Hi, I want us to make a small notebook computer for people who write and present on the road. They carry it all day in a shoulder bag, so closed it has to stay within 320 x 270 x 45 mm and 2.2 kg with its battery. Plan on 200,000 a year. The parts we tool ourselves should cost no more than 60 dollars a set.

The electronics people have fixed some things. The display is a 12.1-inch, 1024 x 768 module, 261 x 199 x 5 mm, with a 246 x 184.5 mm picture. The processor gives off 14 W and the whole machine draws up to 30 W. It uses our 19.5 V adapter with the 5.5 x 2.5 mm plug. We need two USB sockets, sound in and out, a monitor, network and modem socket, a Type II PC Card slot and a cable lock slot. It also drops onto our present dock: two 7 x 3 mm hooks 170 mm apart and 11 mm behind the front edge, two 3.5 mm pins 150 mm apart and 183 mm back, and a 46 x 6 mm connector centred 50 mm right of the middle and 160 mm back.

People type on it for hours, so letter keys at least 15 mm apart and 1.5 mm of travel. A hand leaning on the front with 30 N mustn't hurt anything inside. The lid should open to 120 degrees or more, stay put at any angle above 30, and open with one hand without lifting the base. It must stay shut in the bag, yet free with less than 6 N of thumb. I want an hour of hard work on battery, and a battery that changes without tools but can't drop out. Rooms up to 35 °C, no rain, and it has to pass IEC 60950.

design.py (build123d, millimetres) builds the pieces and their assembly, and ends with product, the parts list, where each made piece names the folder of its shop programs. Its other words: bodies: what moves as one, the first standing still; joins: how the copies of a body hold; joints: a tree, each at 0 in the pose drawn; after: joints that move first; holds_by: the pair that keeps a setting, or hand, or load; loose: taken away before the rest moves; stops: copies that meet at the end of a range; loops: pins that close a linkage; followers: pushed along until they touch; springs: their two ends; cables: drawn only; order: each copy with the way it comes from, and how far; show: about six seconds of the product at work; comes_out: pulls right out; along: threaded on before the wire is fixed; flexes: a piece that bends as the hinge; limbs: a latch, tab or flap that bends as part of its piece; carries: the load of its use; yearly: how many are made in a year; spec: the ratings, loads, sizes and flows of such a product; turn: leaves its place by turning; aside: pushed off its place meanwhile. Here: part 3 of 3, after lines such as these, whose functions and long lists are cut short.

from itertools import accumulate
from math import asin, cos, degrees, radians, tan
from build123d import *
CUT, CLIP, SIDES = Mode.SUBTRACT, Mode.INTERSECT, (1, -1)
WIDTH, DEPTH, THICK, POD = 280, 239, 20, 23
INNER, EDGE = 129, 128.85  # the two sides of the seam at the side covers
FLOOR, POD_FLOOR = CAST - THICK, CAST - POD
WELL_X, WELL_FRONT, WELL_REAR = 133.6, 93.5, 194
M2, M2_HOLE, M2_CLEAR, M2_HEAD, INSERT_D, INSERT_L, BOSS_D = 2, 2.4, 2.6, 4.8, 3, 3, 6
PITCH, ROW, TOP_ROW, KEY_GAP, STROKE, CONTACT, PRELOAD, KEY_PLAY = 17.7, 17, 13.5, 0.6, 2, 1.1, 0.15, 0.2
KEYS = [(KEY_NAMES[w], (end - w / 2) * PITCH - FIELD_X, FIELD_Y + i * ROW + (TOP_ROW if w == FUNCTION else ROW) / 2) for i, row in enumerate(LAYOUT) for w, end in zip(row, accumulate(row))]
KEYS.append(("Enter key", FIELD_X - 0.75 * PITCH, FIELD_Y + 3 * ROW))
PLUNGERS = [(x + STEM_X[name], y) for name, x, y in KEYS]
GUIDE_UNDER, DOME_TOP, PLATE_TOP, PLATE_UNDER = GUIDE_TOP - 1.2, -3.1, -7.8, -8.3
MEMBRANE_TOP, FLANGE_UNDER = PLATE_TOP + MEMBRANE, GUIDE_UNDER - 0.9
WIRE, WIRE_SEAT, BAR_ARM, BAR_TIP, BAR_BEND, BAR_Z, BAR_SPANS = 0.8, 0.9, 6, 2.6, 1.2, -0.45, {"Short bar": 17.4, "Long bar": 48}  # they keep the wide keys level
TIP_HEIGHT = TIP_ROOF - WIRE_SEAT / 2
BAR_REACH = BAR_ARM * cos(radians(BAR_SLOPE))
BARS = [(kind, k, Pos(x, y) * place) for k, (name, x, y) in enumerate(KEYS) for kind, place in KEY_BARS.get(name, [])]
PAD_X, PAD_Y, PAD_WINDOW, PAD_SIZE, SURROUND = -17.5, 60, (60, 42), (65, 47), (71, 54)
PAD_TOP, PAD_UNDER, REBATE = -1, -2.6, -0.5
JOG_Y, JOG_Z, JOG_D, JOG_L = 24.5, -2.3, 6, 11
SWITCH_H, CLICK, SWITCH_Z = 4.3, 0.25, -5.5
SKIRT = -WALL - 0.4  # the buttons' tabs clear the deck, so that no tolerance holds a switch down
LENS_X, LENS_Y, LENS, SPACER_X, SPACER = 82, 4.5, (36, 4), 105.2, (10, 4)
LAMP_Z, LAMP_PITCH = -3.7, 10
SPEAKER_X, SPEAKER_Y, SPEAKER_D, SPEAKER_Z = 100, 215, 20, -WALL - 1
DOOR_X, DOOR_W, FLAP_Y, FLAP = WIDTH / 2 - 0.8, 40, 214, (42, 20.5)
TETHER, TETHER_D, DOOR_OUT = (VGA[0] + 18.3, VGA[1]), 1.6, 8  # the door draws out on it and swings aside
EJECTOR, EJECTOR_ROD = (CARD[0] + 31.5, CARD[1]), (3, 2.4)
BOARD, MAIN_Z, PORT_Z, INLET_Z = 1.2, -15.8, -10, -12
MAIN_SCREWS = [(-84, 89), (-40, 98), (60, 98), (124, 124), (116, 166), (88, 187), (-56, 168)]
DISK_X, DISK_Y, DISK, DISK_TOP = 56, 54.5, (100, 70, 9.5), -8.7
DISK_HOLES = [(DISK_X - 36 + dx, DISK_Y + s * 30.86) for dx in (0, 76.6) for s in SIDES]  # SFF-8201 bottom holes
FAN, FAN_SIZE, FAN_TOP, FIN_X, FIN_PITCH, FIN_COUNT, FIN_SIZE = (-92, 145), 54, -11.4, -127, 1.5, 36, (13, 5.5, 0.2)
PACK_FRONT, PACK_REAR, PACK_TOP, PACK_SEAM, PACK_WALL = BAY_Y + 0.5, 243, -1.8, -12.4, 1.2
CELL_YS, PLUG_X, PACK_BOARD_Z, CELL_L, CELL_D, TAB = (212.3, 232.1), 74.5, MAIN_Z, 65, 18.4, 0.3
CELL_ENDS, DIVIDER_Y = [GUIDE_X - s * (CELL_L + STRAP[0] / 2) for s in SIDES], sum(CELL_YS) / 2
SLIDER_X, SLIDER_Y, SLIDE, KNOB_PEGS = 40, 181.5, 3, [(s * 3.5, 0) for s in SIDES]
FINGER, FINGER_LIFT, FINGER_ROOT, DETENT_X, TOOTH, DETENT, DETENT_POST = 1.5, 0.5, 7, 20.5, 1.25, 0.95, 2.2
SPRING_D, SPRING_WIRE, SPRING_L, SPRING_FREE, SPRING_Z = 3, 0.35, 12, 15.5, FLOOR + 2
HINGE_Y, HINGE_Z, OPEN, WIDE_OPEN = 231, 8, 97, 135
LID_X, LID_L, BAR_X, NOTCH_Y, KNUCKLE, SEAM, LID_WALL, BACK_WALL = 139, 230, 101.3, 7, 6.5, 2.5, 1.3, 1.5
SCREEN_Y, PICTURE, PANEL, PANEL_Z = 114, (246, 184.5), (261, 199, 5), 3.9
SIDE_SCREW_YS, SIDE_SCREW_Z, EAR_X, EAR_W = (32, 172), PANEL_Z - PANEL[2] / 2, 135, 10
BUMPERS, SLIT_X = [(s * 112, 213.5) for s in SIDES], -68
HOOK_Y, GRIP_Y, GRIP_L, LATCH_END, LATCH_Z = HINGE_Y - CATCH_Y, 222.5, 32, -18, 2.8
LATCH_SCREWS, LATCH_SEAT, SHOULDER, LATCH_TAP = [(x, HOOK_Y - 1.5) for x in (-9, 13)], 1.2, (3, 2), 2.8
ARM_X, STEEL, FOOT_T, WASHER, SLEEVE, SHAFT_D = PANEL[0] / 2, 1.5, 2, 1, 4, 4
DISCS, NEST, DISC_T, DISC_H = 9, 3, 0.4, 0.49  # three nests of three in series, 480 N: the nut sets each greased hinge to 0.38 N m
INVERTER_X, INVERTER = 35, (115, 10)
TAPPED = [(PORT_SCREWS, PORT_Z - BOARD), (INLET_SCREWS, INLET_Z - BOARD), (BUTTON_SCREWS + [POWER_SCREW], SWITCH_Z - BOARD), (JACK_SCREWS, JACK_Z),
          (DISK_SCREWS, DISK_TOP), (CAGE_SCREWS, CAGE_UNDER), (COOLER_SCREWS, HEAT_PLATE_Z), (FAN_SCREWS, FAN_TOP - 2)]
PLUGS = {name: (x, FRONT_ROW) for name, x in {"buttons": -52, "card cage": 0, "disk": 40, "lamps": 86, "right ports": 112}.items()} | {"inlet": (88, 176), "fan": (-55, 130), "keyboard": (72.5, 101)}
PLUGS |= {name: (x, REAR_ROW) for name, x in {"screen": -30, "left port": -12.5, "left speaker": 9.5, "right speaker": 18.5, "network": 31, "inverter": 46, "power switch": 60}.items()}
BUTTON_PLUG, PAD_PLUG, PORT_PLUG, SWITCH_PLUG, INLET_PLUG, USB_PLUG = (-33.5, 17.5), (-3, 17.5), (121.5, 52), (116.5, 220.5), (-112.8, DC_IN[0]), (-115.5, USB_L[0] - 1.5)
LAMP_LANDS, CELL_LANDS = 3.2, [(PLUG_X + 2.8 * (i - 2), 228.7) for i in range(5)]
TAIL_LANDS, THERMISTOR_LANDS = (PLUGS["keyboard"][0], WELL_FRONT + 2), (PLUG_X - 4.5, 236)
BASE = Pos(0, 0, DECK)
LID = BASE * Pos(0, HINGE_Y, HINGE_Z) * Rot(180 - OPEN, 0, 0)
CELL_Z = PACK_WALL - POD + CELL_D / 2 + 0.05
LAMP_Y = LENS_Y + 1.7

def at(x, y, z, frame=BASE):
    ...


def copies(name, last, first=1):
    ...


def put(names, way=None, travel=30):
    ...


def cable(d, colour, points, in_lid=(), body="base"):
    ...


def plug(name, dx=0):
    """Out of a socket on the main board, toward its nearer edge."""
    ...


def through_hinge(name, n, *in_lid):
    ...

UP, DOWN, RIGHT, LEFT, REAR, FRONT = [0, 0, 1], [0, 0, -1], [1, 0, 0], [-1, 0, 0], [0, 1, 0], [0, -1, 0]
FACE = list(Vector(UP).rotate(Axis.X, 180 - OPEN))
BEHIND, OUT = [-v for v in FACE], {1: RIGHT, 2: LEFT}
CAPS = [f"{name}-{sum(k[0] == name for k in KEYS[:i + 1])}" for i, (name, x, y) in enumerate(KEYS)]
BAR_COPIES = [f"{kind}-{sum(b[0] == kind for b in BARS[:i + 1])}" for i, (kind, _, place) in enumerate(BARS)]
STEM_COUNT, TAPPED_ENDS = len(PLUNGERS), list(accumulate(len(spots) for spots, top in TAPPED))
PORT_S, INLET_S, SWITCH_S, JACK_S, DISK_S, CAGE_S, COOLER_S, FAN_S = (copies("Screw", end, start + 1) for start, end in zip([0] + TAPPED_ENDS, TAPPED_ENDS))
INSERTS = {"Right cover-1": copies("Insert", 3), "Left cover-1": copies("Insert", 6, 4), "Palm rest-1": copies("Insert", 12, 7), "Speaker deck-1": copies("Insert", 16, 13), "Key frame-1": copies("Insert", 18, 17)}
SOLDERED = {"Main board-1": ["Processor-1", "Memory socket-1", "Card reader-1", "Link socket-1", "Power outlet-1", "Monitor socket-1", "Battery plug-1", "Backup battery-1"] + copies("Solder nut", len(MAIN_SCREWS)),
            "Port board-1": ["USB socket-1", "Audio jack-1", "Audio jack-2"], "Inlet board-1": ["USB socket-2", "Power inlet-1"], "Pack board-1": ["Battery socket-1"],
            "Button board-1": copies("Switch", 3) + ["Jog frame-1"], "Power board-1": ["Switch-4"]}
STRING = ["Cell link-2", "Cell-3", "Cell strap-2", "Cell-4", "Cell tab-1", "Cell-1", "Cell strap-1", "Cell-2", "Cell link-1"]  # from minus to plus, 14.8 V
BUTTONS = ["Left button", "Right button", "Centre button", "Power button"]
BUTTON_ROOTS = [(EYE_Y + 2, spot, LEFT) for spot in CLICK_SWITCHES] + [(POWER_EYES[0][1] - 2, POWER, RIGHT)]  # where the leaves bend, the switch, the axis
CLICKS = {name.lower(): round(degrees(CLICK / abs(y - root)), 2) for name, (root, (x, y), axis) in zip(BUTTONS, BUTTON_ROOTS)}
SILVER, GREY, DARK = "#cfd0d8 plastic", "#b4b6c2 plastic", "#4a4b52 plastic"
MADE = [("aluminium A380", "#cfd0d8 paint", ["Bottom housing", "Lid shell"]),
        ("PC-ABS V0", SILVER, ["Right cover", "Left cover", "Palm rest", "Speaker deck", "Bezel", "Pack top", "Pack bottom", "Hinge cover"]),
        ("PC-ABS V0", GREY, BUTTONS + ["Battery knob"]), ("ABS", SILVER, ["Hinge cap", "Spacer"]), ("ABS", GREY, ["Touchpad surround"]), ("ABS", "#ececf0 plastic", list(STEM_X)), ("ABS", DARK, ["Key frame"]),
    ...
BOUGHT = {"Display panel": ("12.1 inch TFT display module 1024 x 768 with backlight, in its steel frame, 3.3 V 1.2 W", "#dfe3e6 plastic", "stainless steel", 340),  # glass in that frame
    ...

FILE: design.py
          "Backup battery": ("NiMH backup battery 2.4 V 15 mAh with solder tags", "green", "steel", 3), "Processor": ("mobile processor chip, ball grid, 1.4 V 14 W", "green", "silicon", 12),
          "Memory socket": ("SO-DIMM socket, 144 pins, with clips", "white plastic", "pa6", 4), "Memory module": ("SO-DIMM module 128 MB", "green", "FR4", 9),
          "Disk": ("2.5 inch hard disk 30 GB, 5 V 2.3 W", "aluminium", "aluminium", 99), "Blower": ("blower fan 54 x 54 x 7, 5 V 1 W", "black plastic", "PBT", 20),
          "Heat pipe": ("heat pipe 6 x 170, flattened to 2", "copper", "copper", 12), "Battery plug": ("battery blade connector, 8 pins", "black plastic", "pa6", 1.5),
          "Battery socket": ("battery socket, 8 pins", "black plastic", "pa6", 1.5), "Hinge sleeve": ("aluminium round spacer M4 x 4, plain, outside 8", "aluminium", "aluminium", 0.5),
          "Cell": ("lithium-ion cell 18650, 3.7 V 2.6 Ah, steel can", "#3f8f6a plastic", "steel DC01", 45),
          "Thermal pad": ("thermal pad 31 x 31 x 1.5, 6 W/mK", GREY, "silicone", 4),
          "Latch screw": ("shoulder screw M2 x 2.2, shoulder 3 x 2, head 6 x 1, with locking patch", "nickel", "steel", 0.4),
          "Solder nut": ("surface-mount nut M2, 4.4 x 2.5, tinned", "tin", "steel", 0.2), "Magnet": ("neodymium magnet 8 x 4 x 2", "nickel", "steel", 0.5),
          "Thermistor": ("NTC thermistor 10k, epoxy bead with leads", "black plastic", "pa6", 0.05),
          "Disc spring": ("disc spring DIN 2093 A, 8 x 4.2 x 0.4, 210 N", "blackened steel", "spring steel 51CrV4", 0.11)}
STANDARD = {"Hinge nut": "ISO10511 M4", "Insert": "INSERT M2x3", "Case screw": "ISO7045 M2x4", "Screw": "ISO7045 M2x4", "Keyboard screw": "ISO7045 M2x5", "Board screw": "ISO7045 M2x5", "Lid screw": "ISO7045 M2x8", "Disk screw": "ISO7045 M3x4"}

pieces = {name: {"folder": name.lower().replace(" ", "_"), "material": material, "finish": finish} for material, finish, names in MADE for name in names}
pieces |= {name: dict(zip(("bought", "finish", "material", "grams"), sheet)) for name, sheet in BOUGHT.items()} | {name: {"bought": size} for name, size in STANDARD.items()}
for name in ("Key frame", "Palm rest", "Speaker deck", "Battery knob"):
    pieces[name]["set"] = True
pieces["Disc spring"]["flexible"] = True
pieces["Solder nut"]["threads"] = [{"male": False, "d": M2, "pitch": 0.4, "from": [0, 0, 0], "to": [0, 0, 2.5]}]
pieces["Bottom housing"]["threads"] = [{"male": False, "d": M2, "pitch": 0.4, "from": [*p, top], "to": [*p, top - 3.2]} for spots, top in TAPPED for p in spots]
pieces["Display panel"]["threads"] = [{"male": False, "d": M2, "pitch": 0.4, "from": [s * ARM_X, y, SIDE_SCREW_Z], "to": [s * (ARM_X - 3), y, SIDE_SCREW_Z]} for s in SIDES for y in SIDE_SCREW_YS]
pieces["Lid shell"]["threads"] = [{"male": False, "d": M2, "pitch": 0.4, "from": [*p, LATCH_SEAT], "to": [*p, LATCH_SEAT - LATCH_TAP]} for p in LATCH_SCREWS]
pieces["Latch screw"]["threads"] = [{"male": True, "d": M2, "pitch": 0.4, "from": [0, 0, 0], "to": [0, 0, 0.6 - LATCH_TAP]}]
pieces["Disk"]["threads"] = [{"male": False, "d": 3, "pitch": 0.5, "from": [*p, DISK_TOP], "to": [*p, DISK_TOP - 4]} for p in DISK_HOLES]

# Wiring
TAIL_FOLD = [(96, -10), (92.8, -8.5), (89.5, -7.1), (78, -7.1), (77, -6.1), (78, -5.1), (90, -5.4), (WELL_FRONT, MEMBRANE_TOP + 0.6)]  # slack under the palm rest, so that the keyboard can lie on it, plugged in
CABLES = [through_hinge("screen", 0, (SLIT_X - 6, 8, 0), (SLIT_X, 1 + LAMP_LANDS + 3, SEAM + 1.2), (SLIT_X, 1 + LAMP_LANDS, SEAM + 0.5)),
          through_hinge("screen", 2, (-60, 25, -3), (0, 146, -2.8), (0, 150, PANEL_Z - PANEL[2])), through_hinge("inverter", 1, (-45, 6, -2.5), (INVERTER_X - INVERTER[0] / 2, 6, -2.5)),
          *[cable(1, "white", [], [(INVERTER_X + INVERTER[0] / 2, 6 + s, -2), (96, 10, s - 1), (96 + s, SCREEN_Y - PANEL[1] / 2, 1)]) for s in SIDES],
          *[cable(1.2, colour, plug("inlet", s) + [(62, 184 + s, -11), (50, 190 + s, -12.5), (-90, 190 + s, -12.5), (-99.5, 197, s - 9.8), (-99.5, 214, s - 9.8), (INLET_PLUG[0] + 2, INLET_PLUG[1] + 2.3 * s, INLET_Z + 2), (INLET_PLUG[0], INLET_PLUG[1] + 2.3 * s, INLET_Z)]) for s, colour in zip(SIDES, ("red", "black"))],
          *[cable(0.7, colour, plug(f"{side} speaker", lane) + [(s * 50, 186 + lane, -10), (s * 96, 186 + lane, -10), (s * 103 + lane, 198, -8), (s * SPEAKER_X + 4 * lane, SPEAKER_Y - 7, SPEAKER_Z - 2.5)])
            for s, side in zip(SIDES, ("right", "left")) for lane, colour in ((0.5, "red"), (-0.5, "black"))],
          *[cable(0.7, colour, [(PLUGS["fan"][0], PLUGS["fan"][1] + lane, MAIN_Z + 1), (FAN[0] + FAN_SIZE / 2, PLUGS["fan"][1] + lane, MAIN_Z + 2)]) for lane, colour in ((0.5, "red"), (-0.5, "black"))],
          *[cable(1, "white", plug(name) + route) for name, route in {
              "left port": [(-25, 183, -13), (-90, 183, -13), (-99.5, 194, -14), (-99.8, USB_PLUG[1] - 2, -11), (*USB_PLUG, INLET_Z + 1)],
              "network": [(45, 183, -12), (100, 184, -12), (104, 195, -12.5), (112, 201, -13), (123, 201, -13)],
              "power switch": [(68, 181, -10.5), (100, 182, -10.5), (106, 205, -11), (110, 222, -10), (SWITCH_PLUG[0], 228, -7), (SWITCH_PLUG[0], 226, SWITCH_Z + 1), (*SWITCH_PLUG, SWITCH_Z + 1)],
              "right ports": [(109, 84, -14), (115, 70, -14), (112.5, 56, -13), (115.6, PORT_PLUG[1], PORT_Z + 0.7), (*PORT_PLUG, PORT_Z + 1)],
              "disk": [(6, 91.2, -14), (-4, 90, -14), (-4, DISK_Y + 5, -14), (DISK_X - DISK[0] / 2, DISK_Y, -14)], "card cage": [(-15, 84, -13), (-44, 66, -9), (-53.5, 60, -6)],
              "buttons": [(-45, 40, -13), (-38, 15, -10), (BUTTON_PLUG[0], 10, -7), (BUTTON_PLUG[0], 12, SWITCH_Z + 1), (*BUTTON_PLUG, SWITCH_Z + 1)]}.items()],
          cable(1, "white", [(*PLUGS["keyboard"], MAIN_Z + 2), (*PLUGS["keyboard"], -11), *[(TAIL_LANDS[0], *p) for p in TAIL_FOLD], (*TAIL_LANDS, MEMBRANE_TOP)]),
          cable(1, "white", [(*PLUGS["lamps"], MAIN_Z + 1), (86, 104, MAIN_Z + 2), (87, 101, -11), (90, 91.5, -8), (90, 84, -6.3), (LENS_X, 22, -6.3), (LENS_X, 13, LAMP_Z + 0.6), (LENS_X, LAMP_Y + LAMP_LANDS, LAMP_Z)]),
          cable(1, "white", [(*PAD_PLUG, SWITCH_Z + 1), (-4, 12, SWITCH_Z + 1), (-6, 10, -7), (-11, 16, -9), (PAD_X, 45, -8), (PAD_X, PAD_Y, PAD_UNDER)]),
          *[cable(d, colour, route + [(*land, PACK_BOARD_Z)], body="battery") for land, (d, colour, route) in zip(CELL_LANDS, (
              (1.4, "red", [(CELL_ENDS[1] + TAB, CELL_YS[0], CELL_Z + 3), (68, 215, -11), (69, 225, -12)]),
              *[(0.6, "white", [(x, y, z0), (x, DIVIDER_Y, z), (CELL_ENDS[1], DIVIDER_Y, z), (72, 224, -10)])
                for x, y, z0, z in ((-0.6, CELL_YS[0] + 2, CELL_Z + 2, -5.4), (CELL_ENDS[0] - 0.6, DIVIDER_Y, CELL_Z + 2, -6.1), (-0.6, CELL_YS[1] - 2, CELL_Z + 2, -6.8))],
              (1.4, "black", [(CELL_ENDS[1] + TAB, CELL_YS[1], CELL_Z + 3), (74, 232, -11)])))],
          *[cable(0.5, "black", [(CELL_ENDS[1] + 1.2, CELL_YS[1] + 6 + s / 2, CELL_Z + 1), (68.5, THERMISTOR_LANDS[1] + s, -12.5), (THERMISTOR_LANDS[0], THERMISTOR_LANDS[1] + s, PACK_BOARD_Z)], body="battery") for s in SIDES]]

product = {
    "name": "Notebook computer", "yearly": 200000, "pieces": pieces, "cables": CABLES,
    "spec": {"size": [WIDTH, None, None], "grams": 1800, "volts": 19.5, "watts": 30,
             "work": [{"drive": "latch", "by": "finger", "out": "latch", "travel": SLIDE}, {"drive": "lid", "by": "hand", "out": "lid", "travel": WIDE_OPEN}]},
    "carries": [{"on": ["Palm rest-1"], "newtons": 30}],
    "bodies": {"base": ["Bottom housing-1"],
               "lid": ["Lid shell-1", "Bezel-1", "Display panel-1", "Inverter-1", "Lamp board-2", "Spring-2", "Magnet-1"] + [c for name in ("Bumper", "Hinge arm", "Hinge shaft", "Hinge sleeve", "Hinge nut", "Hinge cap", "Latch screw") for c in copies(name, 2)]
                      + [c for name in ("Screw cover", "Lid screw", "Friction washer") for c in copies(name, 4)] + copies("Disc spring", 2 * DISCS),
               "latch": ["Latch-1"], "ejector": ["Card ejector-1"], "port door": ["Port door-1"], "jack flap": ["Jack flap-1"], "jog": ["Jog roller-1"], "release": ["Battery slider-1", "Battery knob-1"], "lock": ["Battery slider-2", "Battery knob-2"],
               "battery": ["Pack bottom-1", "Pack top-1", "Pack board-1", "Battery socket-1", "Thermistor-1"] + STRING + copies("Cell ring", 4),
               **{name.lower(): [f"{name}-1", f"Switch button-{n}"] for n, name in enumerate(BUTTONS, 1)}, **{f"bar {n}": [bar] for n, bar in enumerate(BAR_COPIES)},
               **{f"key {k}": [cap, f"Plunger-{k + 1}"] for k, cap in enumerate(CAPS)}},
    "joins": [[part, board, "solder"] for board, parts in SOLDERED.items() for part in parts]
             + [[part, boss, "press"] for boss, parts in INSERTS.items() for part in parts]  # knurled inserts, pressed in hot
             + [[cap, f"Plunger-{n}", "press"] for n, cap in enumerate(CAPS, 1)]
             + [[f"{name}-1", "Speaker deck-1" if name == "Power button" else "Palm rest-1", "stake"] for name in BUTTONS] + [[f"Battery knob-{n}", f"Battery slider-{n}", "stake"] for n in (1, 2)]
             + [[f"Cell ring-{n}", f"Cell-{n}", "glue"] for n in range(1, 5)]  # self-adhesive rings
             + [[dome, "Membrane-1", "glue"] for dome in copies("Dome", STEM_COUNT)]  # neutral-curing (alkoxy) silicone adhesive
             + [[part, on, "glue"] for on, parts in {"Bottom housing-1": copies("Front foot", 2) + copies("Rear foot", 2), "Palm rest-1": ["Touchpad-1", "Touchpad surround-1", "Lens-1", "Spacer-1", "Lamp board-1"],
                                                     "Speaker deck-1": copies("Speaker gasket", 2), "Speaker gasket-1": ["Speaker-1"], "Speaker gasket-2": ["Speaker-2"], "Bezel-1": copies("Bumper", 2) + copies("Screw cover", 4) + ["Lamp board-2", "Magnet-1"], "Lid shell-1": ["Inverter-1"], "Cell-3": ["Thermistor-1"],
                                                     "Heat plate-1": ["Thermal pad-1"], "Pack bottom-1": copies("Cell", 4) + ["Pack board-1"]}.items() for part in parts]
             + [["Dock connector-1", "Main board-1", "solder"], ["Memory module-1", "Memory socket-1", "snap"], ["Heat pipe-1", "Heat plate-1", "solder"], ["Fins-1", "Heat pipe-1", "solder"],
                ["Key frame-1", "Keyboard plate-1", "stake"], ["Pack top-1", "Pack bottom-1", "weld"], ["Bezel-1", "Lid shell-1", "snap"]]
             + [[*pair, "weld"] for pair in zip(STRING, STRING[1:])]
             + [join for n in (1, 2) for join in ([f"Hinge cap-{n}", f"Hinge shaft-{n}", "press"], [f"Hinge cover-{n}", "Speaker deck-1", "snap"])],
    "joints": [{"name": "lid", "type": "hinge", "on": "base", "moves": "lid", "at": at(0, 0, 0, LID), "axis": LEFT, "range": [-OPEN, WIDE_OPEN - OPEN], "after": {"latch": SLIDE}, "holds_by": ["Friction washer-1", "Right hinge foot-1"]},
               # Both washers of both hinges hold the lid, and on closing the hook's ramp moves the latch by itself
               {"name": "latch", "type": "slide", "on": "lid", "moves": "latch", "at": at(0, HOOK_Y, LATCH_Z, LID), "axis": LEFT, "range": [0, SLIDE]},
               {"name": "ejector", "type": "slide", "on": "base", "moves": "ejector", "at": at(-INNER, *EJECTOR), "axis": LEFT, "range": [0, 6], "holds_by": ["Card ejector-1", "Card cage-1"]},
               {"name": "jog", "type": "hinge", "on": "base", "moves": "jog", "at": at(PAD_X, JOG_Y, JOG_Z), "axis": RIGHT},
               *[{"name": name, "type": "slide", "on": "base", "moves": name, "at": at(s * SLIDER_X, SLIDER_Y, FLOOR), "axis": LEFT, "range": [0, SLIDE], **hold}
                 for s, name, hold in ((1, "release", {}), (-1, "lock", {"holds_by": ["Battery slider-2", "Bottom housing-1"]}))],
               {"name": "port door", "type": "turn-slide", "on": "base", "moves": "port door", "at": at(DOOR_X, *TETHER), "axis": RIGHT, "range": {"slide": [0, DOOR_OUT], "turn": [-150, 0]},
                "after": {"port door.slide": DOOR_OUT}, "holds_by": ["Port door-1", "Right cover-1"]},
               {"name": "jack flap", "type": "slide", "on": "base", "moves": "jack flap", "at": at(WIDTH / 2, FLAP_Y, -10), "axis": RIGHT, "range": [0, 15], "loose": True},
               {"name": "battery", "type": "slide", "on": "base", "moves": "battery", "at": at(0, PACK_FRONT, PACK_SEAM), "axis": REAR, "range": [0, 45], "after": {"release": SLIDE, "lock": SLIDE}, "comes_out": True},
               *[{"name": name.lower(), "type": "hinge", "on": "base", "moves": name.lower(), "at": at(x, root, SKIRT), "axis": axis, "range": [0, CLICKS[name.lower()]], "flexes": f"{name}-1"}
                 for name, (root, (x, y), axis) in zip(BUTTONS, BUTTON_ROOTS)],
               *[{"name": f"bar {n}", "type": "hinge", "on": f"key {k}", "moves": f"bar {n}", "at": at(0, 0, BAR_Z, BASE * place), "axis": list(place.x_axis.direction)} for n, (kind, k, place) in enumerate(BARS)],
               *[{"name": f"key {k}", "type": "slide", "on": "base", "moves": f"key {k}", "at": at(x, y, 0), "axis": DOWN, "range": [0, STROKE]} for k, (name, x, y) in enumerate(KEYS)]],
    "loops": [{"between": ["base", f"bar {n}"], "type": "slot", "at": at(0, -BAR_REACH, TIP_HEIGHT, BASE * place), "axis": list(place.x_axis.direction), "along": list(place.y_axis.direction)} for n, (kind, k, place) in enumerate(BARS)],
    "limbs": [{"name": "detent", "of": "Battery slider-2", "box": [[FINGER_ROOT + 0.3, -3, -1], [DETENT_X + 2, 3, 4]], "at": at(FINGER_ROOT + 0.3 - SLIDER_X, SLIDER_Y, SPRING_Z), "axis": DOWN, "range": [0, 4]}],
    "followers": [{"joint": "detent", "between": ["detent", "Bottom housing-1"], "toward": -1}],

    "stops": [{"joint": "lid", "at": -OPEN, "between": ["Bumper-1", "Palm rest-1"]}, {"joint": "lid", "at": WIDE_OPEN - OPEN, "between": ["Lid shell-1", "Right hinge foot-1"]}],
    "springs": [{"copy": "Spring-1", "from": ["base", at(SLIDER_X - 10 - SPRING_L, SLIDER_Y, SPRING_Z)], "to": ["release", at(SLIDER_X - 10, SLIDER_Y, SPRING_Z)]}]
               + [{"copy": "Spring-2", "from": ["lid", at(LATCH_END - SPRING_L, HOOK_Y, LATCH_Z, LID)], "to": ["latch", at(LATCH_END, HOOK_Y, LATCH_Z, LID)]}]
               + [{"copy": f"Dome-{k + 1}", "from": ["base", at(x, y, MEMBRANE_TOP)], "to": [f"key {k}", at(x, y, DOME_TOP)]} for k, (x, y) in enumerate(PLUNGERS)],
    "order": [put(["Bottom housing"]), {"group": "release", "steps": [put(["Battery slider"]), put(["Spring"], LEFT)]}, put(["@release", "Battery slider-2"], UP), put(copies("Battery knob", 2), DOWN),
              *[{"group": board[:-2], "steps": [put([board]), put(parts + {"Button board-1": copies("Switch button", 3) + ["Jog roller"], "Power board-1": ["Switch button-4"]}.get(board, []), UP)]
                 + ([put(["Dock connector"], DOWN), put(["Memory module"], FRONT)] if board == "Main board-1" else [])} for board, parts in SOLDERED.items()],  # the module goes in tilted
              put(["@Main board"], UP), put(copies("Board screw", len(MAIN_SCREWS)), DOWN), put(["Blower"], UP), put(FAN_S, UP),
              {"group": "cooler", "steps": [put(["Heat pipe"]), put(["Heat plate", "Fins"], DOWN), put(["Thermal pad"], DOWN)]}, put(["@cooler"], UP), put(COOLER_S, UP),
              {"group": "disk", "steps": [put(["Disk"]), put(["Disk bracket"], UP), put(copies("Disk screw", 4), UP)]}, put(["@disk"], UP), put(DISK_S, UP),  # its cable is plugged into the board first
              put(["Network jack", "Card cage", "Card ejector"], UP), put(JACK_S + CAGE_S, UP), *[put([f"@{name} board"], UP) for name in ("Port", "Inlet", "Button", "Power")], put(PORT_S + INLET_S + SWITCH_S, UP),
              *[step for n, side in ((1, "Right"), (2, "Left")) for step in ({"group": side, "steps": [put([f"{side} cover"]), put(INSERTS[f"{side} cover-1"], DOWN)]}, put([f"@{side}"], OUT[n]))], put(copies("Case screw", 6), DOWN),
              {"group": "palm rest", "steps": [put(["Palm rest"]), put(INSERTS["Palm rest-1"] + ["Lens"] + BUTTONS[:3], DOWN), put(["Lamp board"], DOWN), put(["Touchpad", "Spacer"], UP), put(["Touchpad surround"], UP)]},
              put(["@palm rest"], UP), put(copies("Case screw", 12, 7), DOWN),
              {"group": "deck", "steps": [put(["Speaker deck"]), put(INSERTS["Speaker deck-1"] + ["Power button"], DOWN), put(copies("Speaker gasket", 2), DOWN), put(copies("Speaker", 2), DOWN)]},
              *[{"group": f"hinge {n}", "steps": [put([f"Hinge shaft-{n}"])] + [put([name], OUT[3 - n]) for name in (f"Hinge arm-{n}", f"Hinge sleeve-{n}", f"Friction washer-{n}", f"{side} hinge foot", f"Friction washer-{n + 2}", *copies("Disc spring", 2 * DISCS, n)[::2], f"Hinge nut-{n}")]
                 + [put([f"Hinge cover-{n}"], UP)]}
                for n, side in ((1, "Right"), (2, "Left"))],
              {"group": "bezel", "steps": [put(["Bezel"]), put(["Lamp board-2", "Magnet"], BEHIND), put(copies("Bumper", 2), FACE)]},
              {"group": "latch", "steps": [put(["Latch"]), put(["Spring-2"], LEFT)]},
              {"group": "lid", "steps": [put(["Lid shell"]), put(["@latch"], FACE), put(copies("Latch screw", 2), FACE), put(["@hinge 1"], FACE), put(["@hinge 2"], FACE), put(["Display panel", "Inverter"], FACE), put(["@bezel"], FACE),
                                         *[put(names, OUT[n]) for n in (1, 2) for names in (copies("Lid screw", 2 * n, 2 * n - 1), copies("Screw cover", 2 * n, 2 * n - 1), [f"Hinge cap-{n}"])],
                                         put(["@deck"]) | {"path": [[0, 0, -4], [0, -60, 0]]}]},
              put(["@lid"], UP, 40), put(copies("Case screw", 22, 13), DOWN),  # the lid's harness is plugged in through the open keyboard well
              {"group": "contacts", "steps": [put(["Membrane"]), put(copies("Dome", STEM_COUNT), UP)]},
              {"group": "keyboard", "steps": [put(["Key frame"]), put(INSERTS["Key frame-1"] + copies("Plunger", STEM_COUNT), DOWN), put(["@contacts"], DOWN), put(["Keyboard plate"], DOWN),
                                              *[put([bar]) | {"path": [list(1.2 * place.y_axis.direction), [0, 0, 20]]} for bar, (kind, k, place) in zip(BAR_COPIES, BARS)], put(CAPS, UP)]},
              put(["@keyboard"], UP), put(copies("Keyboard screw", 2), DOWN), put(["Port door", "Jack flap"], RIGHT), put(copies("Front foot", 2) + copies("Rear foot", 2), DOWN),
              *[{"group": f"ringed Cell-{n}", "steps": [put([f"Cell-{n}"]), put([f"Cell ring-{n}"], OUT[(n + 1) // 2])]} for n in range(1, 5)],
              {"group": "cells", "steps": [put([f"@ringed {c}" if c.startswith("Cell-") else c], UP) for c in STRING] + [put(["Thermistor"], RIGHT)]},
              {"group": "pack", "steps": [put(["Pack bottom"]), *[put([c], UP) for c in ("@cells", "@Pack board", "Pack top")]]}, put(["@pack"], REAR, 60) | {"aside": dict.fromkeys(copies("Battery slider", 2) + copies("Battery knob", 2), [-SLIDE, 0, 0])}],
    "show": [{"move": {"power button": CLICKS["power button"]}, "seconds": 0.2}, {"light": True, "seconds": 0.2}, {"move": {"power button": 0}, "seconds": 0.1},
             *[{"move": {f"key {k}": depth}, "seconds": 0.12} for k in (34, 44, 37, 50, 5, 86) for depth in (STROKE, 0)],
             {"move": {"jog": 180, "left button": CLICKS["left button"]}, "seconds": 0.3}, {"move": {"left button": 0, "lid": WIDE_OPEN - OPEN}, "seconds": 0.6},
             {"move": {"lid": -OPEN, "latch": SLIDE}, "seconds": 1.4}, {"move": {"latch": 0}, "seconds": 0.3}, {"move": {"latch": SLIDE}, "seconds": 0.3}, {"move": {"lid": 0}, "seconds": 1.1}, {"move": {"latch": 0}, "seconds": 0.1}],
}
